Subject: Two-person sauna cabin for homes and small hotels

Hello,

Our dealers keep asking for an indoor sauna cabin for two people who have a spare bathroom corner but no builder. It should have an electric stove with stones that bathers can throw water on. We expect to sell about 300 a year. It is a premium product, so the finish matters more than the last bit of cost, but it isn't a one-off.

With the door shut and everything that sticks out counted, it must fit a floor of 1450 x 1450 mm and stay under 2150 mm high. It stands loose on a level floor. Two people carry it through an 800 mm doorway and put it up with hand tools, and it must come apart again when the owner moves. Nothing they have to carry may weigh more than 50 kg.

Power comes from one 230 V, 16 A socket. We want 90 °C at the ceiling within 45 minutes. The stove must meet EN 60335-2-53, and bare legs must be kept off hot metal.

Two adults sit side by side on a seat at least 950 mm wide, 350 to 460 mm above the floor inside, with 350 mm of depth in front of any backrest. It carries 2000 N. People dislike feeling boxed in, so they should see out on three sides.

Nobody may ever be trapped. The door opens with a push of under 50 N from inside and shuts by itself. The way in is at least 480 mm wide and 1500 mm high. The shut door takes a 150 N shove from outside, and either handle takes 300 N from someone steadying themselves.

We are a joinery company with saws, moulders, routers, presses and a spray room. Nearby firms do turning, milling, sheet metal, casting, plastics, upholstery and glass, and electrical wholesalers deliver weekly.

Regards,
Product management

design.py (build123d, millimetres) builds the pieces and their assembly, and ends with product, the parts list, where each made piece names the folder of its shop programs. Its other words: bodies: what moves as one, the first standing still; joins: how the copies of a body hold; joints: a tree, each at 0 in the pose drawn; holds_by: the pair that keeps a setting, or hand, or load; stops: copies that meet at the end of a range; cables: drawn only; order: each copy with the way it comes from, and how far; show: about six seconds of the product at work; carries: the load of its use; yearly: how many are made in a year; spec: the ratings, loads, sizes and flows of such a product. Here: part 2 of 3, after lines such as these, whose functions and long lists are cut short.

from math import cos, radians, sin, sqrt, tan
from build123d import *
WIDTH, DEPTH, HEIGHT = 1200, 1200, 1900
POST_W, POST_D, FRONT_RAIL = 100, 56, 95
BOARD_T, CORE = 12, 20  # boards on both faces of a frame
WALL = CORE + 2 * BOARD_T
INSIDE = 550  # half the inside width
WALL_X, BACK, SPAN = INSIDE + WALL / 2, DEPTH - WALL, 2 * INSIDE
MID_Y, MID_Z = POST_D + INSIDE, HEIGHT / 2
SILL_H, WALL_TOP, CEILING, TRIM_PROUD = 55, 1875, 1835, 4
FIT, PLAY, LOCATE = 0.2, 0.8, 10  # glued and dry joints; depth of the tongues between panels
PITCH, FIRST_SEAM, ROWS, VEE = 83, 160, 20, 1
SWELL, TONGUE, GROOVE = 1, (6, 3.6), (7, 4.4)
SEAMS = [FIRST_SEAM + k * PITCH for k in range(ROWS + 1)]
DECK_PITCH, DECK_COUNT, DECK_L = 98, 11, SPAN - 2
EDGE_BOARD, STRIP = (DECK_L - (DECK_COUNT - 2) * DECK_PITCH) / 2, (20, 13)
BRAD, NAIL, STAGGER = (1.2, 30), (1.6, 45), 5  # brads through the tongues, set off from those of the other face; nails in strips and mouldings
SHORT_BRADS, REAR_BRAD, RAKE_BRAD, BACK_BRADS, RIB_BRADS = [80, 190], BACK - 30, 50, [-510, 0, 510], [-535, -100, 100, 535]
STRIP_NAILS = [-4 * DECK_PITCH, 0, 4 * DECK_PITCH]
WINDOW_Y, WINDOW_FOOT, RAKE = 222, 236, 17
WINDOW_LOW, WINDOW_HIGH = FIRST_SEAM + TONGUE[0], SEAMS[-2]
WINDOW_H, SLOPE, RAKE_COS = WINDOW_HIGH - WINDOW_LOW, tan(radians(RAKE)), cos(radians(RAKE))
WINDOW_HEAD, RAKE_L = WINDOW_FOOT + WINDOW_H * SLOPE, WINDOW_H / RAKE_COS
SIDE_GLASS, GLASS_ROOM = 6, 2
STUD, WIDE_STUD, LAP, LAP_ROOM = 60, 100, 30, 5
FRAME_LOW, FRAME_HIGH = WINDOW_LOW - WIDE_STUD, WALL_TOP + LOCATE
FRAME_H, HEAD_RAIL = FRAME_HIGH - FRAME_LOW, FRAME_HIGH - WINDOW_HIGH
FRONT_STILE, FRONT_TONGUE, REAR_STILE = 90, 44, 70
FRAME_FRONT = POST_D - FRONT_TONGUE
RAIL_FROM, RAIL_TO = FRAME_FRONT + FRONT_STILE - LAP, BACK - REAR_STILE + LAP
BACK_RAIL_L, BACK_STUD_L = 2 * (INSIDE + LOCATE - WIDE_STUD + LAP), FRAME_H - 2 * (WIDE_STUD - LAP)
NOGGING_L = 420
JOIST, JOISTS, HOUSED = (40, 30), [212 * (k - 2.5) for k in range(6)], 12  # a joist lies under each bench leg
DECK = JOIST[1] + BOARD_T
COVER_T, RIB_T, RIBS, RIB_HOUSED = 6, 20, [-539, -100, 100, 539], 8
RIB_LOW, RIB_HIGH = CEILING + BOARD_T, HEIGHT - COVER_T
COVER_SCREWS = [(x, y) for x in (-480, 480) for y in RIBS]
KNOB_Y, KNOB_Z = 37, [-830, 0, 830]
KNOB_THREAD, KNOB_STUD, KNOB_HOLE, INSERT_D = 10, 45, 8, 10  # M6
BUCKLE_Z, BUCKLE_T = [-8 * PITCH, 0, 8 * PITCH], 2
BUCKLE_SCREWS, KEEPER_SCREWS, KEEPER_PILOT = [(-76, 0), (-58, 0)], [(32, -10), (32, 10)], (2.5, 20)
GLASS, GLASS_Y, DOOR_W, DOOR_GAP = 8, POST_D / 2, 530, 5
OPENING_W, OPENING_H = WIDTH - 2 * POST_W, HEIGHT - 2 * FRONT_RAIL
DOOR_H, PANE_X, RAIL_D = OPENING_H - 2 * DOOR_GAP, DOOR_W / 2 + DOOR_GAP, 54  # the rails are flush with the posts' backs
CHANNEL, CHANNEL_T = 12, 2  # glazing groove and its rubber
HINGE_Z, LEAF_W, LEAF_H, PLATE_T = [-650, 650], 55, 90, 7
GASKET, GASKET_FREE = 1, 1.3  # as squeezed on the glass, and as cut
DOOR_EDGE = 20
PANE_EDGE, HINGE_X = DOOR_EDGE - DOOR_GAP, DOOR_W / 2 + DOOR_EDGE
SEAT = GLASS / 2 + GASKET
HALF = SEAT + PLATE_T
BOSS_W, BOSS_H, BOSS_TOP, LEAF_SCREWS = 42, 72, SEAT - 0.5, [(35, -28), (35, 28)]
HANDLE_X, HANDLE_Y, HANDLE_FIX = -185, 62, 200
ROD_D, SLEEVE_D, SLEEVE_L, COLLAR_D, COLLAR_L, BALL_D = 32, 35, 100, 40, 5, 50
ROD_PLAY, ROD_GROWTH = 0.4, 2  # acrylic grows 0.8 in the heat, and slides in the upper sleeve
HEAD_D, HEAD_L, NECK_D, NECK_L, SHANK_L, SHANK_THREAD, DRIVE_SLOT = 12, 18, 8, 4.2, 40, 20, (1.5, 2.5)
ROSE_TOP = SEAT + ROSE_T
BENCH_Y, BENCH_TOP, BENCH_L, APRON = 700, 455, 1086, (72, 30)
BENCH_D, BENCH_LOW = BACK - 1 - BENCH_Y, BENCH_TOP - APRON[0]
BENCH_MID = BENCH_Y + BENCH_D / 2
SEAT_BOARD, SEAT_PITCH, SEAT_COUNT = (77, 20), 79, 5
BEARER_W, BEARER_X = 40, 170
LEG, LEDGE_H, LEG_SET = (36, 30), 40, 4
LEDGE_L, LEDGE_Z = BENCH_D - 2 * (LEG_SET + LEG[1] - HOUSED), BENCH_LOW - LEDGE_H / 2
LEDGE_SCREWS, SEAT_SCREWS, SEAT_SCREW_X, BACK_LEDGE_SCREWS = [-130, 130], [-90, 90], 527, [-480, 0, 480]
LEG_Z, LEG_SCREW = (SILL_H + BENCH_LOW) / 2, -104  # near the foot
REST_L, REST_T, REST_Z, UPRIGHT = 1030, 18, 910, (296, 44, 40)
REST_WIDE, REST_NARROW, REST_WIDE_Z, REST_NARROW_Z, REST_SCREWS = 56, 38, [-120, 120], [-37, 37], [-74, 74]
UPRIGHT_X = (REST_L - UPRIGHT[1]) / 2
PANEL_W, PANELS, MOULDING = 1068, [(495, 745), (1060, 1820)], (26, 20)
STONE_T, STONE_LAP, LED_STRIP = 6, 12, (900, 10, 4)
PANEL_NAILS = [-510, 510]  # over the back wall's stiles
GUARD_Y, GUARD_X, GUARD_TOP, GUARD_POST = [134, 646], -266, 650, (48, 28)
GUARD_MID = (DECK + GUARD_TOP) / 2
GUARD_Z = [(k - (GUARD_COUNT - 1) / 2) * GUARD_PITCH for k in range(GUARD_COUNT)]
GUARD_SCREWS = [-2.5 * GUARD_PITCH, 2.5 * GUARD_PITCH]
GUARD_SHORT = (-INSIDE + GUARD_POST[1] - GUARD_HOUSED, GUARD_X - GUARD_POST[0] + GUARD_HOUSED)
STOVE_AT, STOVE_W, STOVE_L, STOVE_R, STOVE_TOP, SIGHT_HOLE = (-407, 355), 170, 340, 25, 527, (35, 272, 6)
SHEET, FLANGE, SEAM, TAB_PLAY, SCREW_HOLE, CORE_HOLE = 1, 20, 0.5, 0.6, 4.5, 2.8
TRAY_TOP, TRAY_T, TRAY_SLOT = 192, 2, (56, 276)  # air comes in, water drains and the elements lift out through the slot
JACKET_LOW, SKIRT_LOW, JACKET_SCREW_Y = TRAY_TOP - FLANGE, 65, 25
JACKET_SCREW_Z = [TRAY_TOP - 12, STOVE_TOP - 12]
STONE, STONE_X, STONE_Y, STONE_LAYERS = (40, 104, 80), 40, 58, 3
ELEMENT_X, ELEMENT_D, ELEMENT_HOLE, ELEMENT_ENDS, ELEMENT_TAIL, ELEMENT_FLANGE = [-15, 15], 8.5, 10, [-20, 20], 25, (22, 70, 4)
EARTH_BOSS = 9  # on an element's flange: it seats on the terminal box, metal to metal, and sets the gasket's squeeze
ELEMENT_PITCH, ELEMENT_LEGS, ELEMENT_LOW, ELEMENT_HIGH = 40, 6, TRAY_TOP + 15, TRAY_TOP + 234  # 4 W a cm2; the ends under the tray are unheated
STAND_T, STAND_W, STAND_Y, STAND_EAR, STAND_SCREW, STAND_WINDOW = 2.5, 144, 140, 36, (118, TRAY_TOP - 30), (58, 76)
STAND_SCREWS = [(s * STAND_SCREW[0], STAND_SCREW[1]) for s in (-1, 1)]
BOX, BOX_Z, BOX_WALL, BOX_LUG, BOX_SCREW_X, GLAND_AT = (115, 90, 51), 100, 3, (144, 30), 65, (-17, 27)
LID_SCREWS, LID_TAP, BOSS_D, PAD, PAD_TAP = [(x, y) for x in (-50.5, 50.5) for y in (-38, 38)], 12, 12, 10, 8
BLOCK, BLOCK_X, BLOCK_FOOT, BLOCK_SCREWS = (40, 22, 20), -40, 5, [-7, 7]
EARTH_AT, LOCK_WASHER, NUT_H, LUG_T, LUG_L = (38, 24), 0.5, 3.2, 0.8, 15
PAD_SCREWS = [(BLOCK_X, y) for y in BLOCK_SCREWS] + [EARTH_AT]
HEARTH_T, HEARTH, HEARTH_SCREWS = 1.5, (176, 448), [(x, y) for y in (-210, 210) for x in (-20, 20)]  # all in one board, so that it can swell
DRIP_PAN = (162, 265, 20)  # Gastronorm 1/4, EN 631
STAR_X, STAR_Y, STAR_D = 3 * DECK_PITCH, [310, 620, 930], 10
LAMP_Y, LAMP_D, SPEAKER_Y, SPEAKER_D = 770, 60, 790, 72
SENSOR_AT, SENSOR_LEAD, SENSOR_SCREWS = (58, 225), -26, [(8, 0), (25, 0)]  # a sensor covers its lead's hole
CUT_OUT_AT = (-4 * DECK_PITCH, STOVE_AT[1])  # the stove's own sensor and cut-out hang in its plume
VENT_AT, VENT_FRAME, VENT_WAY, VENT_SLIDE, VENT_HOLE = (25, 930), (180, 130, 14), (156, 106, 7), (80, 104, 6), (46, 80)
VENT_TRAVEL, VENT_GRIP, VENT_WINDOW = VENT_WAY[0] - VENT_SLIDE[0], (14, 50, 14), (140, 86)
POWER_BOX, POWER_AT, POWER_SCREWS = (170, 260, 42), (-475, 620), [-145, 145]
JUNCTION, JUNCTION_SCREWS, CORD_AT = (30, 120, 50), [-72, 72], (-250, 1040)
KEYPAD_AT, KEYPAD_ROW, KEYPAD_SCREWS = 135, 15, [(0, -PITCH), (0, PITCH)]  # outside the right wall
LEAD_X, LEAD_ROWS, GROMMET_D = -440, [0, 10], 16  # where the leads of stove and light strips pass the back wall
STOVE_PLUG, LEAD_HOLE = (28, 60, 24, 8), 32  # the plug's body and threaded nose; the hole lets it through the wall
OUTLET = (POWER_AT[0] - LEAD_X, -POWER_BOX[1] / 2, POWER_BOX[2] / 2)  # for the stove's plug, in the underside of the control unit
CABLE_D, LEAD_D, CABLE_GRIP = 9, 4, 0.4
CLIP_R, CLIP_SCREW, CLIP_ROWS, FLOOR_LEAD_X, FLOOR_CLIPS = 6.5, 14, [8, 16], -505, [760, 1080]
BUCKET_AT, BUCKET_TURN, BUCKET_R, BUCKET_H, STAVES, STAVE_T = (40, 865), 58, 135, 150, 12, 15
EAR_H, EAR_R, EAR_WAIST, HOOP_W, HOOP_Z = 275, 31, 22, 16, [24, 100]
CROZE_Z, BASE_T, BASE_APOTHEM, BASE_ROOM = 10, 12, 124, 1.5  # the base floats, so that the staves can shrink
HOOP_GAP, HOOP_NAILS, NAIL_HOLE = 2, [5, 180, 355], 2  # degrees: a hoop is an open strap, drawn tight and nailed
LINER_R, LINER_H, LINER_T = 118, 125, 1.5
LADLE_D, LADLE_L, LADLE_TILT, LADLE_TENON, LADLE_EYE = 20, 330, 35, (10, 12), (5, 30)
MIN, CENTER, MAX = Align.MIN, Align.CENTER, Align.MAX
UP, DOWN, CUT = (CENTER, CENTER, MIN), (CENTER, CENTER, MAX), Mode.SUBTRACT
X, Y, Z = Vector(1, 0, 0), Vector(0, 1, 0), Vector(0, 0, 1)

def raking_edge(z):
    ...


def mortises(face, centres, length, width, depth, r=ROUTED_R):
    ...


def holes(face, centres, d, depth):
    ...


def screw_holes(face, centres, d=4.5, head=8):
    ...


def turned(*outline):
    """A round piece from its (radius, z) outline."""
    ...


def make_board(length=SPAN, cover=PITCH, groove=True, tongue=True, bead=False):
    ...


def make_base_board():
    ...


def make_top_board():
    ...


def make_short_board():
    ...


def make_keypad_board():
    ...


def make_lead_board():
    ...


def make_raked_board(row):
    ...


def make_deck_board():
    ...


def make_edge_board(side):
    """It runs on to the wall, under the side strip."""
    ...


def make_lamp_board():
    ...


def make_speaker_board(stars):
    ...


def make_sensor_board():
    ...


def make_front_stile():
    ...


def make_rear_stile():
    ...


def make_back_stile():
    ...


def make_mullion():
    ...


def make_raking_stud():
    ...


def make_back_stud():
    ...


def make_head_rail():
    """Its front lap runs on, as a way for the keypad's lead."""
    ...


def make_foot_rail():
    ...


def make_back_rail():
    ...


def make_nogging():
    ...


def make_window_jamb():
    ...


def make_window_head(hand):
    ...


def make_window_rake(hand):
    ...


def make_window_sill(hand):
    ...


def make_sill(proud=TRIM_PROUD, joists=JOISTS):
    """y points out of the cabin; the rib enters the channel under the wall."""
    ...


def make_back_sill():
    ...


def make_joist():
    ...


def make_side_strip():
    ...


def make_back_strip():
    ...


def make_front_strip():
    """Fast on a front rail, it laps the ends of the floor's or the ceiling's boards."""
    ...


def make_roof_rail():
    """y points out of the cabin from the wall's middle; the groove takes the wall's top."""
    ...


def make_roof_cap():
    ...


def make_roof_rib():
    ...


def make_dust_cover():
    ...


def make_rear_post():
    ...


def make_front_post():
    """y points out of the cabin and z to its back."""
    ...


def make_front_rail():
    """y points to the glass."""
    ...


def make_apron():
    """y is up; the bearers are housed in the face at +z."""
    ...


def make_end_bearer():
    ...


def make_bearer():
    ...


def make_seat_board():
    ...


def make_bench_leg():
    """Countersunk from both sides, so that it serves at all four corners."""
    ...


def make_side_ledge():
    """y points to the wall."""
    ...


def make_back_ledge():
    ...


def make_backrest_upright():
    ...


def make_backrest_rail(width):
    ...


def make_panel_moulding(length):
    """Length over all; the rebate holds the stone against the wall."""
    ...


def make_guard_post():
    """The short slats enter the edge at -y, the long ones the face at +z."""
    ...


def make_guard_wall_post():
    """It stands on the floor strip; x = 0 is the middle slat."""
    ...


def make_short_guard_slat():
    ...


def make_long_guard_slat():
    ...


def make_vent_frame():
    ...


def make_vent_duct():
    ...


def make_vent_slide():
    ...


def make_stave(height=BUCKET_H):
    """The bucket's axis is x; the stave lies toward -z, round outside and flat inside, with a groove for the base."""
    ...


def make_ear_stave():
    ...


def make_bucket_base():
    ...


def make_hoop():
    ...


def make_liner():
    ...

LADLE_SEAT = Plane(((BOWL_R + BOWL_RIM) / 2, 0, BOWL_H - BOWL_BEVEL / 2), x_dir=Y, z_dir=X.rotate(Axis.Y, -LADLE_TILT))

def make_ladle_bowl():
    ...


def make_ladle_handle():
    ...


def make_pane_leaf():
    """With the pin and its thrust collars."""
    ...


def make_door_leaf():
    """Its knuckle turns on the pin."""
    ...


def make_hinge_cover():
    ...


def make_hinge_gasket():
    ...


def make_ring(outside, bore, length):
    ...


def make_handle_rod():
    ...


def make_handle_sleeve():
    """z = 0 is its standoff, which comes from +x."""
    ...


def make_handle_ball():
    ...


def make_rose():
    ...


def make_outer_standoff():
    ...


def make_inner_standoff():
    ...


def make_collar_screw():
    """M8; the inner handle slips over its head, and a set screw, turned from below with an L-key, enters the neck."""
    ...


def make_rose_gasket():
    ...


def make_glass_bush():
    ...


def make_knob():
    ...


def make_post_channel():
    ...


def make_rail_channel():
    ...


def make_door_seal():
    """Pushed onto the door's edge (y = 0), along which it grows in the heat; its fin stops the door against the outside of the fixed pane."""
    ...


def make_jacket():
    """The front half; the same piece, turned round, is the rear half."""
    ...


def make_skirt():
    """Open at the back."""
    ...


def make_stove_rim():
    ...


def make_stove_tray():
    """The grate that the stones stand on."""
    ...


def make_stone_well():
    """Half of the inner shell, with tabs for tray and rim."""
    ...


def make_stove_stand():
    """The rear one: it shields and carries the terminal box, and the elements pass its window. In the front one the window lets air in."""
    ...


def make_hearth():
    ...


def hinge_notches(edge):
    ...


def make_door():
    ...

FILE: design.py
def make_fixed_pane(hinged):
    bedded = CHANNEL - CHANNEL_T
    with BuildPart() as p:
        Box(OPENING_W / 2 + bedded - PANE_X, OPENING_H + 2 * bedded, GLASS, align=(MIN, CENTER, CENTER))
        if hinged:
            hinge_notches(0)
    return p.part

def make_side_pane():
    with BuildPart() as p:
        with BuildSketch():
            Polygon((0, 0), (WINDOW_FOOT, 0), (WINDOW_HEAD, WINDOW_H), (0, WINDOW_H), align=None)
            offset(amount=-GLASS_ROOM, kind=Kind.INTERSECTION)
        extrude(amount=SIDE_GLASS / 2, both=True)
    return p.part


def make_block(length, width, height, bevel=0):
    with BuildPart() as p:
        Box(length, width, height, align=UP)
        if bevel:
            chamfer(p.edges(), bevel)
    return p.part


def make_stone_panel(low, high):
    border = 2 * (MOULDING[0] - STONE_LAP + GLASS_ROOM)
    return make_block(PANEL_W - border, high - low - border, STONE_T)


# ---------------------------------------------------------------- bought fittings
def make_wood_screw(d, length):
    return turned((0, 0), (d, 0), (d / 2, -d / 2), (d / 2, 1.2 * d - length), (0.15, -length), (0, -length))


def make_pan_screw(d, length, head, height, point=0.5):
    return turned((0, height), (0.3 * head, height), (head / 2, height / 2), (head / 2, 0), (d / 2, 0), (d / 2, point - length),
                  (max(d / 2 - point, 0.35), -length), (0, -length))


def make_brad(d, length):
    return turned((0, 0), (0.8 * d, 0), (0.8 * d, -d), (d / 2, -d), (d / 2, d - length), (0.1, -length), (0, -length))


def make_cover_screw():
    with BuildPart() as p:
        add(turned((0, 0), (6.72, 0), (3, -3.72), (3, -16), (0, -16)))
        with BuildSketch():
            RegularPolygon(2, 6, major_radius=False)
        extrude(amount=-2.5, mode=CUT)
    return p.part


def make_threaded_rod(d, length):
    return turned((0, 0), (d / 2, 0), (d / 2, 0.6 - length), (d / 2 - 0.6, -length), (0, -length))


def make_nut(d, flats, height):
    with BuildPart() as p:
        with BuildSketch():
            RegularPolygon(flats / 2, 6, major_radius=False)
            Circle(d / 2, mode=CUT)
        extrude(amount=height)
    return p.part


def make_gland():
    with BuildPart() as p:
        add(turned((4.5, -8), (8, -8), (8, 0), (7.6, 0), (7.6, 5.5), (10.6, 5.5), (10.6, 19), (7.6, 25), (4.5, 25)))
        add(make_nut(9, 19, 3.5))
    return p.part


def make_stove_plug():
    """z = 0 is its seat under the control unit; its nose screws into the outlet."""
    d, length, nose, grip = STOVE_PLUG
    return turned((0, -length), (d / 4, -length), (d / 2, 15 - length), (d / 2, 0), (nose / 2, 0), (nose / 2, grip), (0, grip))


def make_buckle():
    """Shut: the lever lies past centre, and its wire loop is round the keeper's hook."""
    with BuildPart() as p:
        with Locations((-48, 0)):
            Box(72, 22, BUCKLE_T, align=UP)
        with Locations((-31, 0)):
            Box(38, 16, 12, align=UP)
        with BuildSketch(Plane.XY.offset(5)):
            with Locations((-5, 0)):
                RectangleRounded(50, 22, 5)
                RectangleRounded(44, 16, 2, mode=CUT)
        extrude(amount=3)
        screw_holes(Plane.XY.offset(BUCKLE_T), BUCKLE_SCREWS, 3.6, 7)
    return p.part


def make_keeper():
    with BuildPart() as p:
        with Locations((27, 0)):
            Box(28, 32, BUCKLE_T, align=UP)
        with BuildSketch(Plane.XZ):
            Polygon((13, 0), (17, 0), (17, 8), (20, 8), (20, 11), (13, 11), align=None)
        extrude(amount=6, both=True)
        screw_holes(Plane.XY.offset(BUCKLE_T), KEEPER_SCREWS, 3.6, 7)
    return p.part


def make_element():
    """z = 0 is the seat of its flange, which faces the terminal box; y is up."""
    middle, (low, high) = GASKET - STAND_Y, (ELEMENT_LOW - BOX_Z, ELEMENT_HIGH - BOX_Z)
    legs = [middle + ((ELEMENT_LEGS - 1) / 2 - k) * ELEMENT_PITCH for k in range(ELEMENT_LEGS)]
    turns = [(y, z) for k, z in enumerate(legs) for y in (low, high)[::(-1) ** k]][1:-1]
    (a, b), end = ELEMENT_ENDS, ELEMENT_TAIL - 10
    with BuildPart() as p:
        with BuildLine(Plane.YZ) as path:
            FilletPolyline((b, end), (b, legs[0]), *turns, (a, legs[-1]), (a, end), radius=ELEMENT_PITCH / 2 - 1)
        with BuildSketch(Plane(path.line @ 0, z_dir=Z)):
            Circle(ELEMENT_D / 2)
        sweep()
        Box(*ELEMENT_FLANGE, align=DOWN)
        Cylinder(5, PAD, align=DOWN)
        Cylinder(EARTH_BOSS / 2, GASKET, align=UP)
        with Locations((0, a, end), (0, b, end)):
            Cylinder(1.5, ELEMENT_TAIL - end, align=UP)
        holes(Plane.XY.offset(GASKET), [(0, 0)], 4, GASKET + PAD_TAP)  # M4 retaining screw
    return p.part


def make_element_gasket():
    top = Plane.XY.offset(GASKET)
    with BuildPart() as p:
        Box(*ELEMENT_FLANGE[:2], GASKET_FREE)
        holes(top, [(0, y) for y in (*ELEMENT_ENDS, 0)], ELEMENT_HOLE, 2 * GASKET)
    return p.part


def box_rim():
    with BuildSketch() as rim:
        RectangleRounded(*BOX[:2], 5)
        RectangleRounded(BOX[0] - 2 * BOX_WALL, BOX[1] - 2 * BOX_WALL, 2, mode=CUT)
        with Locations(*LID_SCREWS):
            RectangleRounded(BOSS_D, BOSS_D, 4)
    return rim.sketch


def make_terminal_box():
    """Its lugs lie outside the seal, and the screws of lid, block and earth end in blind bosses."""
    with BuildPart() as p:
        with BuildSketch():
            RectangleRounded(*BOX[:2], 5)
            RectangleRounded(*BOX_LUG, 5)
        extrude(amount=BOX_WALL)
        extrude(box_rim(), BOX[2], dir=Z)
        with Locations(*PAD_SCREWS):
            Cylinder(5, PAD, align=UP)
        holes(Plane.XY.offset(PAD), PAD_SCREWS, 4, PAD_TAP)
        holes(Plane.XY.offset(BOX[2]), LID_SCREWS, 4, LID_TAP)
        floor = Plane.XY.offset(BOX_WALL)
        holes(floor, [(x, y) for x in ELEMENT_X for y in ELEMENT_ENDS], ELEMENT_HOLE, BOX_WALL)
        holes(floor, [(x, 0) for x in (*ELEMENT_X, -BOX_SCREW_X, BOX_SCREW_X)], SCREW_HOLE, BOX_WALL)
        holes(Plane.YZ.offset(BOX[0] / 2), [GLAND_AT], 16.2, BOX_WALL)  # M16 cable gland
    return p.part


def make_box_seal():
    with BuildPart() as p:
        extrude(box_rim(), GASKET_FREE / 2, both=True)
        holes(Plane.XY.offset(GASKET), LID_SCREWS, SCREW_HOLE, 2 * GASKET)
    return p.part


def make_box_lid():
    with BuildPart() as p:
        with BuildSketch():
            RectangleRounded(*BOX[:2], 5)
        extrude(amount=BOX_WALL)
        holes(Plane.XY.offset(BOX_WALL), LID_SCREWS, SCREW_HOLE, BOX_WALL)
    return p.part


def make_drip_pan():
    (w, l, h), rim, t = DRIP_PAN, 8, 0.8
    with BuildPart() as p:
        with BuildSketch():
            RectangleRounded(w - 2 * rim, l - 2 * rim, 15)
        extrude(amount=h)
        with BuildSketch(Plane.XY.offset(h)):
            RectangleRounded(w, l, 15)
        extrude(amount=-t)
        mortises(Plane.XY.offset(h), [(0, 0)], w - 2 * (rim + t), l - 2 * (rim + t), h - t, 15 - t)
    return p.part


def make_terminal_block():
    """Its two screws lie deep in the porcelain, between the poles."""
    top, screws = Plane.XY.offset(BLOCK[2]), [(x, 0) for x in BLOCK_SCREWS]
    with BuildPart() as p:
        Box(*BLOCK, align=UP)
        holes(top, screws, 8.6, BLOCK[2] - BLOCK_FOOT)
        holes(top, screws, SCREW_HOLE, BLOCK[2])
    return p.part


def make_earth_lug():
    with BuildPart() as p:
        with BuildSketch():
            Circle(4)
            Rectangle(LUG_L - 6, 4, align=(MIN, CENTER))
            Circle(2.15, mode=CUT)
        extrude(amount=LUG_T)
        with BuildSketch(Plane.YZ.offset(LUG_L)):
            with Locations((0, LUG_T / 2)):
                Circle(2.5)
        extrude(amount=-7)
    return p.part

def make_cable_clip():
    """The cable runs along y."""
    with BuildPart() as p:
        with BuildSketch(Plane.XZ):
            Rectangle(CLIP_SCREW + 7, BUCKLE_T, align=(MIN, MIN))
            with Locations((0, CLIP_R)):
                Circle(CLIP_R)
                Circle((CABLE_D - CABLE_GRIP) / 2, mode=CUT)
        extrude(amount=6, both=True)
        screw_holes(Plane.XY.offset(BUCKLE_T), [(CLIP_SCREW, 0)], 3.6, 7)
    return p.part

def make_grommet(panel, cable, hole=GROMMET_D):
    r, bore = hole / 2, (cable - CABLE_GRIP) / 2
    return turned((bore, 2), (r + 3, 2), (r + 3, 0), (r, 0), (r, -panel), (r + 1, -panel), (r + 1, -panel - 1), (bore, -panel - 1))


def make_ceiling_fitting(flange, proud, hole, height):
    """Lamp, star light or speaker: z points into the room, and two spring clips catch behind the board."""
    r, clip, barb = hole / 2, 0.6, 0.8
    with BuildPart() as p:
        add(turned((r - clip, 0), (r, 0), (r, -BOARD_T), (r + barb, -BOARD_T), (r - clip, -BOARD_T - 4)))
        Box(2 * hole, hole / 4, 4 * BOARD_T, mode=Mode.INTERSECT)
        add(turned((0, proud), (flange / 2 - proud / 2, proud), (flange / 2, proud / 2), (flange / 2, 0), (r - 2, 0), (r - 2, -height), (0, -height)))
    return p.part


def make_sensor():
    with BuildPart() as p:
        Box(66, 40, 11, align=UP)
        mortises(Plane.XY.offset(11), [(0, -12), (0, 12)], 52, 5, 6, 2)
        screw_holes(Plane.XY.offset(11), SENSOR_SCREWS, 3.6, 7)
    return p.part


def make_keypad():
    with BuildPart() as p:
        add(make_block(100, 140, 18, 2))
        Box(30, 186, BUCKLE_T, align=UP)
        mortises(Plane.XY.offset(18), [(0, 28)], 74, 44, 1, 2)
        holes(Plane.XY.offset(18), [(x, y) for x in (-26, 0, 26) for y in (-18, -44)], 16, 1)
        screw_holes(Plane.XY.offset(BUCKLE_T), KEYPAD_SCREWS, 3.6, 7)
    return p.part


def make_power_box():
    with BuildPart() as p:
        add(make_eared_box(POWER_BOX, POWER_SCREWS))
        holes(Plane.XZ.offset(-OUTLET[1]), [(OUTLET[0], OUTLET[2])], STOVE_PLUG[2], STOVE_PLUG[3] + 2)
    return p.part


def make_eared_box(size, ears):
    """It lies on z = 0, with an ear at each end of y."""
    with BuildPart() as p:
        Box(*size, align=UP)
        Box(22, 2 * ears[1] + 24, 4, align=UP)
        screw_holes(Plane.XY.offset(4), [(0, y) for y in ears], 3.6, 7)
    return p.part


# ---------------------------------------------------------------- places
def on(origin, z_dir, x_dir=None):
    return Plane(origin, x_dir=x_dir, z_dir=z_dir).location


SIDES = (-1, 1)
WALLS = [on((s * WALL_X, 0, 0), X, Y) for s in SIDES]  # x along the wall, y up
BACK_WALL = on((0, BACK + WALL / 2, 0), -Y, X)
SKINS = [wall * Pos(0, 0, f * (CORE + BOARD_T) / 2) for wall in WALLS for f in SIDES]  # left outer, left inner, right inner, right outer
FULL_SKINS = [skin * Pos(POST_D, 0) for skin in SKINS] + [BACK_WALL * Pos(-INSIDE, 0, f * (CORE + BOARD_T) / 2) for f in SIDES]
UPRIGHT_WAY = Rot(0, 0, 90)
CORNERS = [Vector(WINDOW_Y, WINDOW_LOW), Vector(WINDOW_Y, WINDOW_HIGH), Vector(raking_edge(WINDOW_HIGH), WINDOW_HIGH), Vector(raking_edge(WINDOW_LOW), WINDOW_LOW)]
SHORT_ROWS = [(i, k) for i in range(4) for k in range(ROWS - 1) if (i, k) != (3, KEYPAD_ROW)]
LONG_ROWS = [(i, ROWS - 1) for i in range(4)] + [(i, k) for i in (4, 5) for k in range(ROWS) if k not in LEAD_ROWS]
HOLED_ROWS = [(i, k) for k in LEAD_ROWS for i in (4, 5)]
FRONT = on((0, GLASS_Y, MID_Z), -Y, X)
PANE_LEAVES = [on((HINGE_X - PANE_EDGE, GLASS_Y, MID_Z + z), Y, X) for z in HINGE_Z]
DOOR_LEAVES = [on((HINGE_X - DOOR_EDGE, GLASS_Y, MID_Z + z), Y, -X) for z in HINGE_Z]
FIXINGS = [on((HANDLE_X, GLASS_Y, MID_Z + e * HANDLE_FIX), s * Y, -Z) for s in SIDES for e in SIDES]  # outer two, inner two
SLEEVES = [on((HANDLE_X, GLASS_Y + s * HANDLE_Y, MID_Z + e * HANDLE_FIX), e * Z, -s * Y) for s in SIDES for e in SIDES]
KNOBS = [on((s * WIDTH / 2, KNOB_Y, MID_Z + z), s * X) for s in SIDES for z in KNOB_Z]
BUCKLES = [on((s * INSIDE, DEPTH, MID_Z + z), Y, s * X) for s in SIDES for z in BUCKLE_Z]
LEDGES = [on((s * (INSIDE - LEG[0] / 2), BENCH_MID, LEDGE_Z), Z, -s * Y) for s in SIDES]
LEG_Y = [BENCH_MID + e * ((BENCH_D - LEG[1]) / 2 - LEG_SET) for e in SIDES]
BACK_LEDGE = Pos(0, BACK - LEG[0] / 2, LEDGE_Z)
UPRIGHTS = [on((s * UPRIGHT_X, BACK - UPRIGHT[2] / 2, REST_Z), -Y, Z) for s in SIDES]
REST = on((0, BACK - UPRIGHT[2] - REST_T / 2, REST_Z), -Y, X)
STRIPS = [REST * on((0, REST_WIDE_Z[1], -REST_T / 2), -Z, X), on((0, BACK - MOULDING[1], PANELS[1][0] + LED_STRIP[1]), -Y, X)]
FEATURES = [on((0, BACK, (low + high) / 2), -Y, X) for low, high in PANELS]
GUARD_WALL = [on((GUARD_POST[1] / 2 - INSIDE, y, GUARD_MID), X, Z) for y in GUARD_Y]
STOVE = Pos(*STOVE_AT, DECK + HEARTH_T)
WELL, TERMINAL_BOX = STOVE * Pos(0, 0, TRAY_TOP), STOVE * on((0, STAND_Y, BOX_Z), Y, -X)
LID, TERMINALS = TERMINAL_BOX * Pos(0, 0, BOX[2] + GASKET), TERMINAL_BOX * Pos(BLOCK_X, 0, PAD) * UPRIGHT_WAY
LUG = TERMINAL_BOX * Pos(*EARTH_AT, PAD + LOCK_WASHER) * Rot(0, 0, -90)
BOLTS = [  # the head's place, and the distance to its nut; toothed washers under the box's nuts earth the stove's body
    *[(STOVE * on((s * STOVE_W / 2, *at), s * X), SHEET + TRAY_T + STAND_T) for s in SIDES for at in STAND_SCREWS],
    *[(TERMINAL_BOX * Pos(s * BOX_SCREW_X, 0, BOX_WALL), BOX_WALL + STAND_T + LOCK_WASHER) for s in SIDES]]
ELEMENT_WASHERS = [TERMINAL_BOX * Pos(x, 0, BOX_WALL) for x in ELEMENT_X]
BOX_SCREWS = [TERMINALS * Pos(x, 0, BLOCK_FOOT) for x in BLOCK_SCREWS] + [LID * Pos(*c, BOX_WALL) for c in LID_SCREWS]
STONES = [*[WELL * Pos(s * STONE_X, e * STONE_Y, k * STONE[2]) for k in range(STONE_LAYERS) for s in SIDES for e in SIDES],  # beside the elements, and across their tops
          *[WELL * on((0, k * (STONE[2] + 4) - STONE[2] / 2, STONE_LAYERS * STONE[2] + STONE[0] / 2), Y, Z) for k in (-1, 0, 1)]]
CLIPS = [*[on((FLOOR_LEAD_X, y, DECK), Z, X) for y in FLOOR_CLIPS], *[on((CORD_AT[0], DEPTH, SEAMS[k] + PITCH / 2), Y, X) for k in CLIP_ROWS],
         on((CORD_AT[0], MID_Y + RIBS[-1], HEIGHT), Z, X)]
GROMMETS = [on((LEAD_X, y, SEAMS[k] + PITCH / 2), way) for k in LEAD_ROWS for y, way in ((DEPTH, Y), (BACK, -Y))]
STARS = [(-STAR_X, y) for y in STAR_Y[1:]] + [(0, y) for y in STAR_Y[:2]] + [(STAR_X, y) for y in STAR_Y]
PLAIN_CEILING = (-2, -1, 1, 2, 4)
SENSORS = [on((*SENSOR_AT, CEILING), -Z, X), on((*CUT_OUT_AT, CEILING), -Z, Y)]
KEYPAD = on((INSIDE + WALL, KEYPAD_AT, SEAMS[KEYPAD_ROW] + PITCH / 2), X, Y)
RIB_Z = (RIB_LOW + RIB_HIGH) / 2
POWER = on((POWER_AT[0], DEPTH, POWER_AT[1]), Y, -X)
JUNCTION_BOX = on((CORD_AT[0], MID_Y + RIBS[-1] - RIB_T / 2, RIB_Z), -Y, Z)
BUCKET = Pos(*BUCKET_AT, BENCH_TOP) * Rot(0, 0, BUCKET_TURN)
HOOP_NAIL_WAYS = [X.rotate(Axis.Z, BUCKET_TURN + a) for a in HOOP_NAILS]
LADLE_RISE = BUCKET_H - CROZE_Z - BASE_T - LINER_T - LADLE_SEAT.origin.Z  # the handle lies on the rim
LADLE_REACH = LADLE_SEAT.origin.X + LADLE_RISE / tan(radians(LADLE_TILT)) + LADLE_D / 2 / sin(radians(LADLE_TILT))
LADLE = BUCKET * Rot(0, 0, -360 / STAVES) * Pos(BUCKET_R - STAVE_T - LADLE_REACH, 0, CROZE_Z + BASE_T + LINER_T)
PLUG_AT = (CORD_AT[0], DEPTH + 30, 0)
OUTLET_AT = (POWER * Pos(*OUTLET)).position


def window_side(wall, k, face):
    """Side k of a window's surround, on the face that looks toward +x (1) or -x (-1)."""
    a, b = (CORNERS[k], CORNERS[(k + 1) % 4])[::face]
    return WALLS[wall] * on(a, face * Z, b - a)


def panel_side(panel, turn):
    low, high = PANELS[panel]
    a, b = (PANEL_W / 2 - MOULDING[0], (high - low) / 2 - MOULDING[0])[::1 if turn % 180 == 0 else -1]
    return FEATURES[panel] * Rot(0, 0, turn) * Pos(-a, b)


def deck(k, z):
    """Board k of floor or ceiling, from -5 on the left to 5 on the right."""
    return on((DECK_L / 2 if k == 5 else (k + 0.5) * DECK_PITCH, MID_Y - DECK_L / 2, z + BOARD_T / 2), Z, Y)


def blind_nailed(board, cover, face, places):
    """Brads go aslant through the root of the tongue, where the next board hides them; the grooved edge is free to move."""
    return [board * on((x, cover - SWELL, face * TONGUE[1] / 2), (0, 1, face)) * Pos(0, 0, -1) for x in places]


def wall_brads(skin, row):
    face, rake = SIDES[skin % 2], raking_edge(SEAMS[row + 1]) + RAKE_BRAD
    places = [x + INSIDE for x in BACK_BRADS] if skin > 3 else [y - POST_D for y in (*SHORT_BRADS, rake, REAR_BRAD)]
    return blind_nailed(FULL_SKINS[skin] * Pos(face * STAGGER, SEAMS[row]), PITCH, face, places)


def copies(piece, places):
    return [place * piece for place in places]


def raked_boards(row):
    return copies(make_raked_board(row), [skin * Pos(raking_edge(SEAMS[row - 1]), SEAMS[row - 1]) for skin in SKINS])


FLOOR_STRIPS, CEILING_STRIPS = ([on((s * (INSIDE - STRIP[0] / 2 - gap), MID_Y, z), way, Y) for s in SIDES] + [on((0, BACK - 1 - STRIP[0] / 2, z), way, X)]
                                for gap, z, way in ((0, DECK + STRIP[1] / 2, Z), (1, CEILING - STRIP[1] / 2, -Z)))  # left, right, back
FRONT_STRIPS = [Pos(0, POST_D + STRIP[0] / 2, z) for z in (DECK + STRIP[1] / 2, CEILING - STRIP[1] / 2)]
BRADS = {
    **{(skin, row): wall_brads(skin, row) for skin in range(6) for row in range(ROWS)},
    **{(name, k): blind_nailed(deck(k, z), EDGE_BOARD if k == 5 else DECK_PITCH, face, [DECK_L / 2 + y for y in places])
       for name, z, face, places in (("floor", JOIST[1], 1, JOISTS), ("ceiling", CEILING, -1, RIB_BRADS)) for k in range(-4, 6)}}
NAILS = {
    **{name: [strip * Pos(x, 0, STRIP[1] / 2) for strip in strips[:2] for x in places] + [strips[2] * Pos(x, face * STAGGER, STRIP[1] / 2) for x in STRIP_NAILS]
       for name, strips, places, face in (("floor", FLOOR_STRIPS, JOISTS[1:-1], -1), ("ceiling", CEILING_STRIPS, STRIP_NAILS, 1))},
    "front": [strip * on((x, STRIP[0] / 2, 0), Y) for strip in FRONT_STRIPS for x in STRIP_NAILS],
    "panels": [f * Pos(*c, MOULDING[1]) for f, (low, high) in zip(FEATURES, PANELS) for s in SIDES for c in (
        *[(x, s * (high - low - MOULDING[0] + STONE_LAP) / 2) for x in PANEL_NAILS], *[(s * (PANEL_W - MOULDING[0] + STONE_LAP) / 2, e * (high - low) / 4) for e in SIDES])]}
SMALL_SCREWS = {
    "cover": [Pos(x, MID_Y + y, HEIGHT) for x, y in COVER_SCREWS],
    "buckles": [b * Pos(*c, BUCKLE_T) for b in BUCKLES for c in BUCKLE_SCREWS + KEEPER_SCREWS],
    **{name: [c * Pos(CLIP_SCREW, 0, BUCKLE_T) for c in clips] for name, clips in (("floor clips", CLIPS[:2]), ("wall clips", CLIPS[2:4]), ("roof clip", CLIPS[4:]))},
    "sensors": [sensor * Pos(*c, 11) for sensor in SENSORS for c in SENSOR_SCREWS],
    "keypad": [KEYPAD * Pos(*c, BUCKLE_T) for c in KEYPAD_SCREWS],
    "power": [POWER * Pos(0, y, 4) for y in POWER_SCREWS],
    "junction": [JUNCTION_BOX * Pos(0, y, 4) for y in JUNCTION_SCREWS]}
MEDIUM_SCREWS = {
    "rails": [u * on((x, 0, -UPRIGHT[2] / 2), -Z) for u in UPRIGHTS for x in REST_WIDE_Z + REST_NARROW_Z],
    "guard": [g * Pos(x, 0, GUARD_POST[1] / 2) for g in GUARD_WALL for x in GUARD_SCREWS]}
LONG_SCREWS = {
    **{f"{hand} ledge": [ledge * on((x, -LEG[0] / 2, 0), -Y) for x in LEDGE_SCREWS] + [on((s * (INSIDE - LEG[0]), y, LEG_Z + LEG_SCREW), -s * X) for y in LEG_Y]
       for hand, s, ledge in zip(("left", "right"), SIDES, LEDGES)},
    "back ledge": [BACK_LEDGE * on((x, -LEG[0] / 2, 0), -Y) for x in BACK_LEDGE_SCREWS],
    **{f"seat {s}": [on((s * SEAT_SCREW_X, BENCH_MID + y, BENCH_LOW - LEDGE_H), -Z) for y in SEAT_SCREWS] for s in SIDES},
    "backrest": [u * Pos(x, 0, UPRIGHT[2] / 2) for u in UPRIGHTS for x in REST_SCREWS]}
SHEET_SCREWS = {
    **{f"end {s}": [STOVE * on((0, s * STOVE_L / 2, z), s * Y) for z in JACKET_SCREW_Z] for s in SIDES},
    **{f"side {s}": [STOVE * on((s * STOVE_W / 2, e * JACKET_SCREW_Y, z), s * X) for e in SIDES for z in JACKET_SCREW_Z] for s in SIDES}}

if __name__ == "__main__":
    assembly = Compound(children=[
        *copies(make_sill(), [on((s * WALL_X, MID_Y, 0), Z, -s * Y) for s in SIDES]),  # Sill
        Pos(0, BACK + WALL / 2, 0) * make_back_sill(),  # Back sill
        *copies(make_joist(), [Pos(0, MID_Y + y, JOIST[1] / 2) for y in JOISTS]),  # Joist
        *copies(make_deck_board(), [deck(k, JOIST[1]) for k in range(-4, 5)] + [deck(k, CEILING) for k in PLAIN_CEILING]),  # Deck board
        *copies(make_edge_board(-1), [deck(-5, z) for z in (JOIST[1], CEILING)]),  # Left edge board
        *copies(make_edge_board(1), [deck(5, z) for z in (JOIST[1], CEILING)]),  # Right edge board
        *copies(make_side_strip(), FLOOR_STRIPS[:2] + CEILING_STRIPS[:2]),  # Side strip
        *copies(make_back_strip(), [FLOOR_STRIPS[2], CEILING_STRIPS[2]]),  # Back strip
        *copies(make_front_strip(), FRONT_STRIPS),  # Front strip
        *copies(make_front_stile(), [w * Pos(FRAME_FRONT + FRONT_STILE / 2, FRAME_LOW) * UPRIGHT_WAY for w in WALLS]),  # Front stile
        *copies(make_rear_stile(), [w * Pos(BACK - REAR_STILE / 2, FRAME_LOW) * UPRIGHT_WAY for w in WALLS]),  # Rear stile
        *copies(make_mullion(), [w * Pos(WINDOW_Y - WIDE_STUD, WINDOW_LOW - LAP) * UPRIGHT_WAY for w in WALLS]),  # Mullion
        *copies(make_raking_stud(), [w * Pos(raking_edge(WINDOW_LOW - LAP), WINDOW_LOW - LAP) * Rot(0, 0, 90 - RAKE) for w in WALLS]),  # Raking stud
        *copies(make_head_rail(), [w * Pos(RAIL_FROM, WINDOW_HIGH + HEAD_RAIL / 2) for w in WALLS]),  # Head rail
        *copies(make_foot_rail(), [w * Pos(RAIL_FROM, FRAME_LOW + WIDE_STUD / 2) for w in WALLS]),  # Foot rail
        *copies(make_nogging(), [w * Pos(BACK - REAR_STILE - 5 - NOGGING_L / 2, LEDGE_Z) for w in WALLS]),  # Nogging
        *copies(make_rear_post(), [on((s * INSIDE, BACK + WALL / 2, MID_Z), Y, s * Z) for s in SIDES]),  # Rear post

        *copies(make_back_stile(), [BACK_WALL * Pos(s * (INSIDE + LOCATE - WIDE_STUD / 2), z) * Rot(0, 0, s * 90) for s, z in ((-1, FRAME_HIGH), (1, FRAME_LOW))]),  # Back stile
        BACK_WALL * Pos(-STUD / 2, FRAME_LOW + WIDE_STUD - LAP) * UPRIGHT_WAY * make_back_stud(),  # Back stud

        *copies(make_back_rail(), [BACK_WALL * Pos(0, FRAME_LOW + FRAME_H / 2) * Rot(0, 0, a) * Pos(-BACK_RAIL_L / 2, (WIDE_STUD - FRAME_H) / 2) for a in (0, 180)]),  # Back rail
        *copies(make_base_board(), [skin * Pos(0, SILL_H) for skin in FULL_SKINS]),  # Base board
        *copies(make_top_board(), [skin * Pos(0, SEAMS[-1]) for skin in FULL_SKINS]),  # Top board
        *copies(make_board(), [FULL_SKINS[i] * Pos(0, SEAMS[k]) for i, k in LONG_ROWS]),  # Wall board
        *copies(make_lead_board(), [FULL_SKINS[i] * Pos(0, SEAMS[k]) for i, k in HOLED_ROWS]),  # Lead board
        *copies(make_short_board(), [FULL_SKINS[i] * Pos(0, SEAMS[k]) for i, k in SHORT_ROWS]),  # Short board
        FULL_SKINS[3] * Pos(0, SEAMS[KEYPAD_ROW]) * make_keypad_board(),  # Keypad board
        *raked_boards(1),  # Raked board 1
        *raked_boards(2),  # Raked board 2
        *raked_boards(3),  # Raked board 3
        *raked_boards(4),  # Raked board 4
        *raked_boards(5),  # Raked board 5
        *raked_boards(6),  # Raked board 6
        *raked_boards(7),  # Raked board 7
        *raked_boards(8),  # Raked board 8
        *raked_boards(9),  # Raked board 9
        *raked_boards(10),  # Raked board 10
        *raked_boards(11),  # Raked board 11
        *raked_boards(12),  # Raked board 12
        *raked_boards(13),  # Raked board 13
        *raked_boards(14),  # Raked board 14
        *raked_boards(15),  # Raked board 15
        *raked_boards(16),  # Raked board 16
        *raked_boards(17),  # Raked board 17
        *raked_boards(18),  # Raked board 18
        *raked_boards(19),  # Raked board 19
        *copies(make_window_jamb(), [window_side(0, 0, -1), window_side(1, 0, 1), window_side(0, 0, 1), window_side(1, 0, -1)]),  # Window jamb
        *copies(make_window_rake(-1), [window_side(w, 2, -1) for w in (0, 1)]),  # Left window rake
        *copies(make_window_rake(1), [window_side(w, 2, 1) for w in (0, 1)]),  # Right window rake
        *copies(make_window_head(-1), [window_side(w, 1, -1) for w in (0, 1)]),  # Left window head
        *copies(make_window_head(1), [window_side(w, 1, 1) for w in (0, 1)]),  # Right window head
        *copies(make_window_sill(-1), [window_side(w, 3, -1) for w in (0, 1)]),  # Left window sill
        *copies(make_window_sill(1), [window_side(w, 3, 1) for w in (0, 1)]),  # Right window sill
        *copies(make_side_pane(), [w * Pos(CORNERS[0]) for w in WALLS]),  # Side pane
        *copies(make_buckle(), BUCKLES),  # Buckle
        *copies(make_keeper(), BUCKLES),  # Buckle keeper
        *copies(make_front_post(), [on((s * (WIDTH - POST_W) / 2, GLASS_Y, MID_Z), Y, s * Z) for s in SIDES]),  # Front post
        *copies(make_front_rail(), [FRONT * Rot(0, 0, a) * Pos(0, (FRONT_RAIL - HEIGHT) / 2) for a in (0, 180)]),  # Front rail
        *copies(make_post_channel(), [FRONT * Rot(0, 0, a) * Pos(0, OPENING_W / 2) for a in (90, -90)]),  # Post channel
        *copies(make_rail_channel(), [FRONT * Pos(s * (PANE_X + OPENING_W / 2) / 2, 0) * Rot(0, 0, a) * Pos(0, OPENING_H / 2) for a in (180, 0) for s in SIDES]),  # Rail channel
        FRONT * Rot(0, 0, 180) * Pos(PANE_X, 0) * make_fixed_pane(False),  # Left pane
        FRONT * Pos(PANE_X, 0) * make_fixed_pane(True),  # Right pane
        *copies(make_knob(), KNOBS),  # Knob
        *copies(make_threaded_rod(6, KNOB_STUD), [k * Pos(0, 0, KNOB_THREAD) for k in KNOBS]),  # Knob stud
        *copies(make_ring(INSERT_D, 6, CORE), [k * Pos(0, 0, WALL_X - (WIDTH + CORE) / 2) for k in KNOBS]),  # Threaded insert
        FRONT * make_door(),  # Door
        on((-DOOR_W / 2, GLASS_Y, MID_Z), Y, Z) * make_door_seal(),  # Door seal
        *copies(make_pane_leaf(), PANE_LEAVES),  # Pane leaf
        *copies(make_door_leaf(), DOOR_LEAVES),  # Door leaf
        *copies(make_hinge_cover(), [leaf * Pos(0, 0, SEAT) for leaf in PANE_LEAVES + DOOR_LEAVES]),  # Hinge cover
        *copies(make_hinge_gasket(), [leaf * Pos(0, 0, s * (GLASS + GASKET) / 2) for leaves in (PANE_LEAVES, DOOR_LEAVES) for s in SIDES for leaf in leaves]),  # Hinge gasket
        *copies(make_cover_screw(), [leaf * Pos(*c, HALF) for leaf in PANE_LEAVES + DOOR_LEAVES for c in LEAF_SCREWS]),  # Cover screw
        *copies(make_handle_rod(), [Pos(HANDLE_X, GLASS_Y + s * HANDLE_Y, MID_Z - ROD_GROWTH / 2) for s in SIDES]),  # Handle rod
        *copies(make_handle_sleeve(), SLEEVES),  # Handle sleeve
        *copies(make_handle_ball(), [s * Pos(0, 0, SLEEVE_L / 2) for s in SLEEVES]),  # Handle ball
        *copies(make_outer_standoff(), [f * Pos(0, 0, ROSE_TOP) for f in FIXINGS[:2]]),  # Outer standoff
        *copies(make_inner_standoff(), [f * Pos(0, 0, ROSE_TOP) for f in FIXINGS[2:]]),  # Inner standoff
        *copies(make_collar_screw(), [f * Pos(0, 0, ROSE_TOP) for f in FIXINGS[2:]]),  # Collar screw
        *copies(make_threaded_rod(4, 6), [f * on((NECK_D / 2 + 6, 0, ROSE_TOP + HEAD_L / 2), X) for f in FIXINGS[2:]]),  # Set screw
        *copies(make_rose(), [f * Pos(0, 0, SEAT) for f in FIXINGS]),  # Rose
        *copies(make_rose_gasket(), [f * Pos(0, 0, (GLASS + GASKET - GASKET_FREE) / 2) for f in FIXINGS]),  # Rose gasket
        *copies(make_glass_bush(), [f * Pos(0, 0, -GLASS / 2) for f in FIXINGS[:2]]),  # Glass bush
        *copies(make_roof_rail(), [on((s * WALL_X, MID_Y, HEIGHT), Z, -s * Y) for s in SIDES]),  # Roof rail
        Pos(0, BACK + WALL / 2, WALL_TOP) * make_roof_cap(),  # Roof cap
        *copies(make_roof_rib(), [on((0, MID_Y + y, RIB_Z), -Y, X) for y in RIBS]),  # Roof rib
        deck(0, CEILING) * make_lamp_board(),  # Lamp board
        deck(-3, CEILING) * make_speaker_board(2),  # Left speaker board
        deck(3, CEILING) * make_speaker_board(3),  # Right speaker board
        deck(-4, CEILING) * make_sensor_board(),  # Sensor board
        Pos(0, MID_Y, RIB_HIGH) * make_dust_cover(),  # Dust cover
        Pos(*VENT_AT, CEILING) * make_vent_frame(),  # Vent frame
        Pos(VENT_AT[0] + VENT_TRAVEL / 2, VENT_AT[1], CEILING - VENT_WAY[2]) * make_vent_slide(),  # Vent slide
        Pos(0, VENT_AT[1], RIB_LOW) * make_vent_duct(),  # Vent duct
        on((0, LAMP_Y, CEILING), -Z, Y) * make_ceiling_fitting(84, 4, LAMP_D, 36),  # Lamp
        *copies(make_ceiling_fitting(20, 3, STAR_D, 20), [on((*at, CEILING), -Z, Y) for at in STARS]),  # Star light
        *copies(make_ceiling_fitting(134, 10, SPEAKER_D, 42), [on((s * STAR_X, SPEAKER_Y, CEILING), -Z, Y) for s in SIDES]),  # Speaker
        *copies(make_sensor(), SENSORS),  # Sensor
        KEYPAD * make_keypad(),  # Keypad
        POWER * make_power_box(),  # Power box
        JUNCTION_BOX * make_eared_box(JUNCTION, JUNCTION_SCREWS),  # Junction box
        Pos(*CORD_AT, HEIGHT) * make_grommet(COVER_T, CABLE_D),  # Grommet
        *copies(make_grommet(BOARD_T, CABLE_D, LEAD_HOLE), GROMMETS[:2]),  # Stove grommet
        *copies(make_grommet(BOARD_T, LEAD_D, LEAD_HOLE), GROMMETS[2:]),  # Lead grommet
        Pos(PLUG_AT) * make_block(50, 36, 50, 6),  # Plug
        Pos(*OUTLET_AT) * make_stove_plug(),  # Stove plug
        *copies(make_cable_clip(), CLIPS),  # Cable clip
        *copies(make_apron(), [on((0, BENCH_MID + s * (BENCH_D - APRON[1]) / 2, BENCH_TOP - APRON[0] / 2), -s * Y, s * X) for s in SIDES]),  # Apron
        *copies(make_end_bearer(), [on((s * (BENCH_L - BEARER_W) / 2, BENCH_MID, (BENCH_LOW + BENCH_TOP - SEAT_BOARD[1]) / 2), Z, Y) for s in SIDES]),  # End bearer
        *copies(make_bearer(), [on((s * BEARER_X, BENCH_MID, BENCH_TOP - SEAT_BOARD[1] - BEARER_W / 2), Z, Y) for s in SIDES]),  # Bearer
        *copies(make_seat_board(), [Pos(0, BENCH_MID + (k - SEAT_COUNT // 2) * SEAT_PITCH, BENCH_TOP - SEAT_BOARD[1] / 2) for k in range(SEAT_COUNT)]),  # Seat board
        *copies(make_bench_leg(), [on((s * (INSIDE - LEG[0] / 2), y, LEG_Z), -e * Y, Z) for s in SIDES for e, y in zip(SIDES, LEG_Y)]),  # Bench leg
        *copies(make_side_ledge(), LEDGES),  # Side ledge
        BACK_LEDGE * make_back_ledge(),  # Back ledge
        *copies(make_backrest_upright(), UPRIGHTS),  # Backrest upright
        *copies(make_backrest_rail(REST_WIDE), [REST * Pos(0, z) for z in REST_WIDE_Z]),  # Wide backrest rail
        *copies(make_backrest_rail(REST_NARROW), [REST * Pos(0, z) for z in REST_NARROW_Z]),  # Narrow backrest rail
        *copies(make_block(*LED_STRIP), STRIPS),  # Light strip
        *copies(make_panel_moulding(PANEL_W), [panel_side(p, a) for p in (0, 1) for a in (0, 180)]),  # Panel rail
        *copies(make_panel_moulding(PANELS[0][1] - PANELS[0][0]), [panel_side(0, a) for a in (90, 270)]),  # Lower panel stile
        *copies(make_panel_moulding(PANELS[1][1] - PANELS[1][0]), [panel_side(1, a) for a in (90, 270)]),  # Upper panel stile
        FEATURES[0] * make_stone_panel(*PANELS[0]),  # Lower stone panel
        FEATURES[1] * make_stone_panel(*PANELS[1]),  # Upper stone panel
        *copies(make_guard_post(), [on((GUARD_X - GUARD_POST[0] / 2, y, GUARD_MID), -s * Y, -s * Z) for s, y in zip(SIDES, GUARD_Y)]),  # Guard post
        *copies(make_guard_wall_post(), GUARD_WALL),  # Guard wall post
        *copies(make_short_guard_slat(), [on((sum(GUARD_SHORT) / 2, y, GUARD_MID + z), -Y, X) for y in GUARD_Y for z in GUARD_Z]),  # Short guard slat
        *copies(make_long_guard_slat(), [on((GUARD_X - GUARD_POST[1] / 2, sum(GUARD_Y) / 2, GUARD_MID + z), X, Y) for z in GUARD_Z]),  # Long guard slat
        STOVE * make_hearth(),  # Hearth
        *copies(make_stove_stand(), [STOVE * Rot(0, 0, a) for a in (0, 180)]),  # Stove stand
        STOVE * make_drip_pan(),  # Drip pan
        TERMINAL_BOX * make_terminal_box(),  # Terminal box
        LID * Pos(0, 0, -GASKET / 2) * make_box_seal(),  # Box seal
        LID * make_box_lid(),  # Box lid
        WELL * make_stove_tray(),  # Stove tray
        STOVE * Pos(0, 0, STOVE_TOP) * make_stove_rim(),  # Stove rim
        *copies(make_jacket(), [STOVE * Rot(0, 0, a) for a in (0, 180)]),  # Jacket
        *copies(make_stone_well(), [WELL * Rot(0, 0, a) for a in (0, 180)]),  # Stone well
        STOVE * make_skirt(),  # Skirt
        *copies(make_element(), [TERMINAL_BOX * Pos(x, 0, -GASKET) for x in ELEMENT_X]),  # Element
        *copies(make_element_gasket(), [TERMINAL_BOX * Pos(x, 0, -GASKET / 2) for x in ELEMENT_X]),  # Element gasket

        *copies(make_block(*STONE, 12), STONES),  # Stone

        TERMINAL_BOX * on((BOX[0] / 2, *GLAND_AT), X) * make_gland(),  # Gland
        TERMINAL_BOX * on((BOX[0] / 2 - BOX_WALL, *GLAND_AT), -X) * make_nut(16, 22, 5),  # Gland nut
        TERMINALS * make_terminal_block(),  # Terminal block
        *copies(make_ring(8, 4.3, LOCK_WASHER), [LUG * Pos(0, 0, -LOCK_WASHER)] + [head * Pos(0, 0, -grip) for head, grip in BOLTS[4:]] + ELEMENT_WASHERS),  # Lock washer
        LUG * make_earth_lug(),  # Earth lug
        LUG * Pos(0, 0, LUG_T) * make_pan_screw(4, 8, 8, 3.1),  # Earth screw
        *copies(make_pan_screw(4, 12, 8, 3.1), [head for head, _ in BOLTS] + BOX_SCREWS),  # Stove screw
        *copies(make_nut(4, 7, NUT_H), [head * Pos(0, 0, -grip - NUT_H) for head, grip in BOLTS]),  # Stove nut
        *copies(make_pan_screw(4, 10, 8, 3.1), [washer * Pos(0, 0, LOCK_WASHER) for washer in ELEMENT_WASHERS]),  # Element screw
        *copies(make_pan_screw(3.5, 9.5, 6.6, 2.9, 2.8), sum(SHEET_SCREWS.values(), [])),  # Sheet screw
        *copies(make_pan_screw(3.5, 16, 6.6, 2.9, 2.8), [STOVE * Pos(*c, STAND_T) for c in HEARTH_SCREWS]),  # Hearth screw
        *copies(make_wood_screw(3.5, 20), sum(SMALL_SCREWS.values(), [])),  # Small screw
        *copies(make_wood_screw(4, 55), sum(MEDIUM_SCREWS.values(), [])),  # Medium screw
        *copies(make_wood_screw(4, 65), sum(LONG_SCREWS.values(), [])),  # Long screw
        *copies(make_brad(*BRAD), sum(BRADS.values(), [])),  # Brad
        *copies(make_brad(*NAIL), sum(NAILS.values(), [])),  # Nail
        BUCKET * Pos(0, 0, CROZE_Z) * make_bucket_base(),  # Bucket base
        BUCKET * on((0, 0, 0), -X, Z) * make_ear_stave(),  # Ear stave
        *copies(make_stave(), [BUCKET * Rot(0, 0, k * 360 / STAVES) * on((0, 0, 0), -X, Z) for k in range(1, STAVES)]),  # Stave
        *copies(make_hoop(), [BUCKET * Pos(0, 0, z) for z in HOOP_Z]),  # Hoop
        *copies(make_pan_screw(1.6, 12, 4, 0.6, 1.5), [BUCKET * Rot(0, 0, a) * on((BUCKET_R + SHEET, 0, z + HOOP_W / 2), X) for a in HOOP_NAILS for z in HOOP_Z]),  # Hoop nail
        BUCKET * Pos(0, 0, CROZE_Z + BASE_T) * make_liner(),  # Bucket liner
        LADLE * make_ladle_bowl(),  # Ladle bowl
        LADLE * LADLE_SEAT.location * make_ladle_handle(),  # Ladle handle
    ])


# ---------------------------------------------------------------- product
def n(name, *numbers):
    return [f"{name}-{k}" for k in numbers]


def upto(name, last, first=1):
    return n(name, *range(first, last + 1))


def screws(name, table, key):
    before = sum(len(table[k]) for k in list(table)[:list(table).index(key)])
    return upto(name, before + len(table[key]), before + 1)


def joined(kind, these, those):
    return [[a, b, kind] for a in these for b in those]


def paired(kind, these, those):
    return [[a, b, kind] for a, b in zip(these, those)]


def put(names, way=None, travel=60, **more):
    return {"put": names, **({"from": list(way), "travel": travel} if way else {}), **more}


def group(name, steps, way=None, travel=60, **more):
    return [{"group": name, "steps": steps}, put(["@" + name], way, travel, **more)]


def made(material, finish, names, **more):
    return {name: {"folder": name.lower().replace(" ", "_"), "material": material, "finish": finish, **more} for name in names.split(", ")}


def glass(name):
    return {"bought": name, "material": "glass", "finish": "clear"}


def thread(male, d, pitch, start, end):
    return {"male": male, "d": d, "pitch": pitch, "from": start, "to": end}
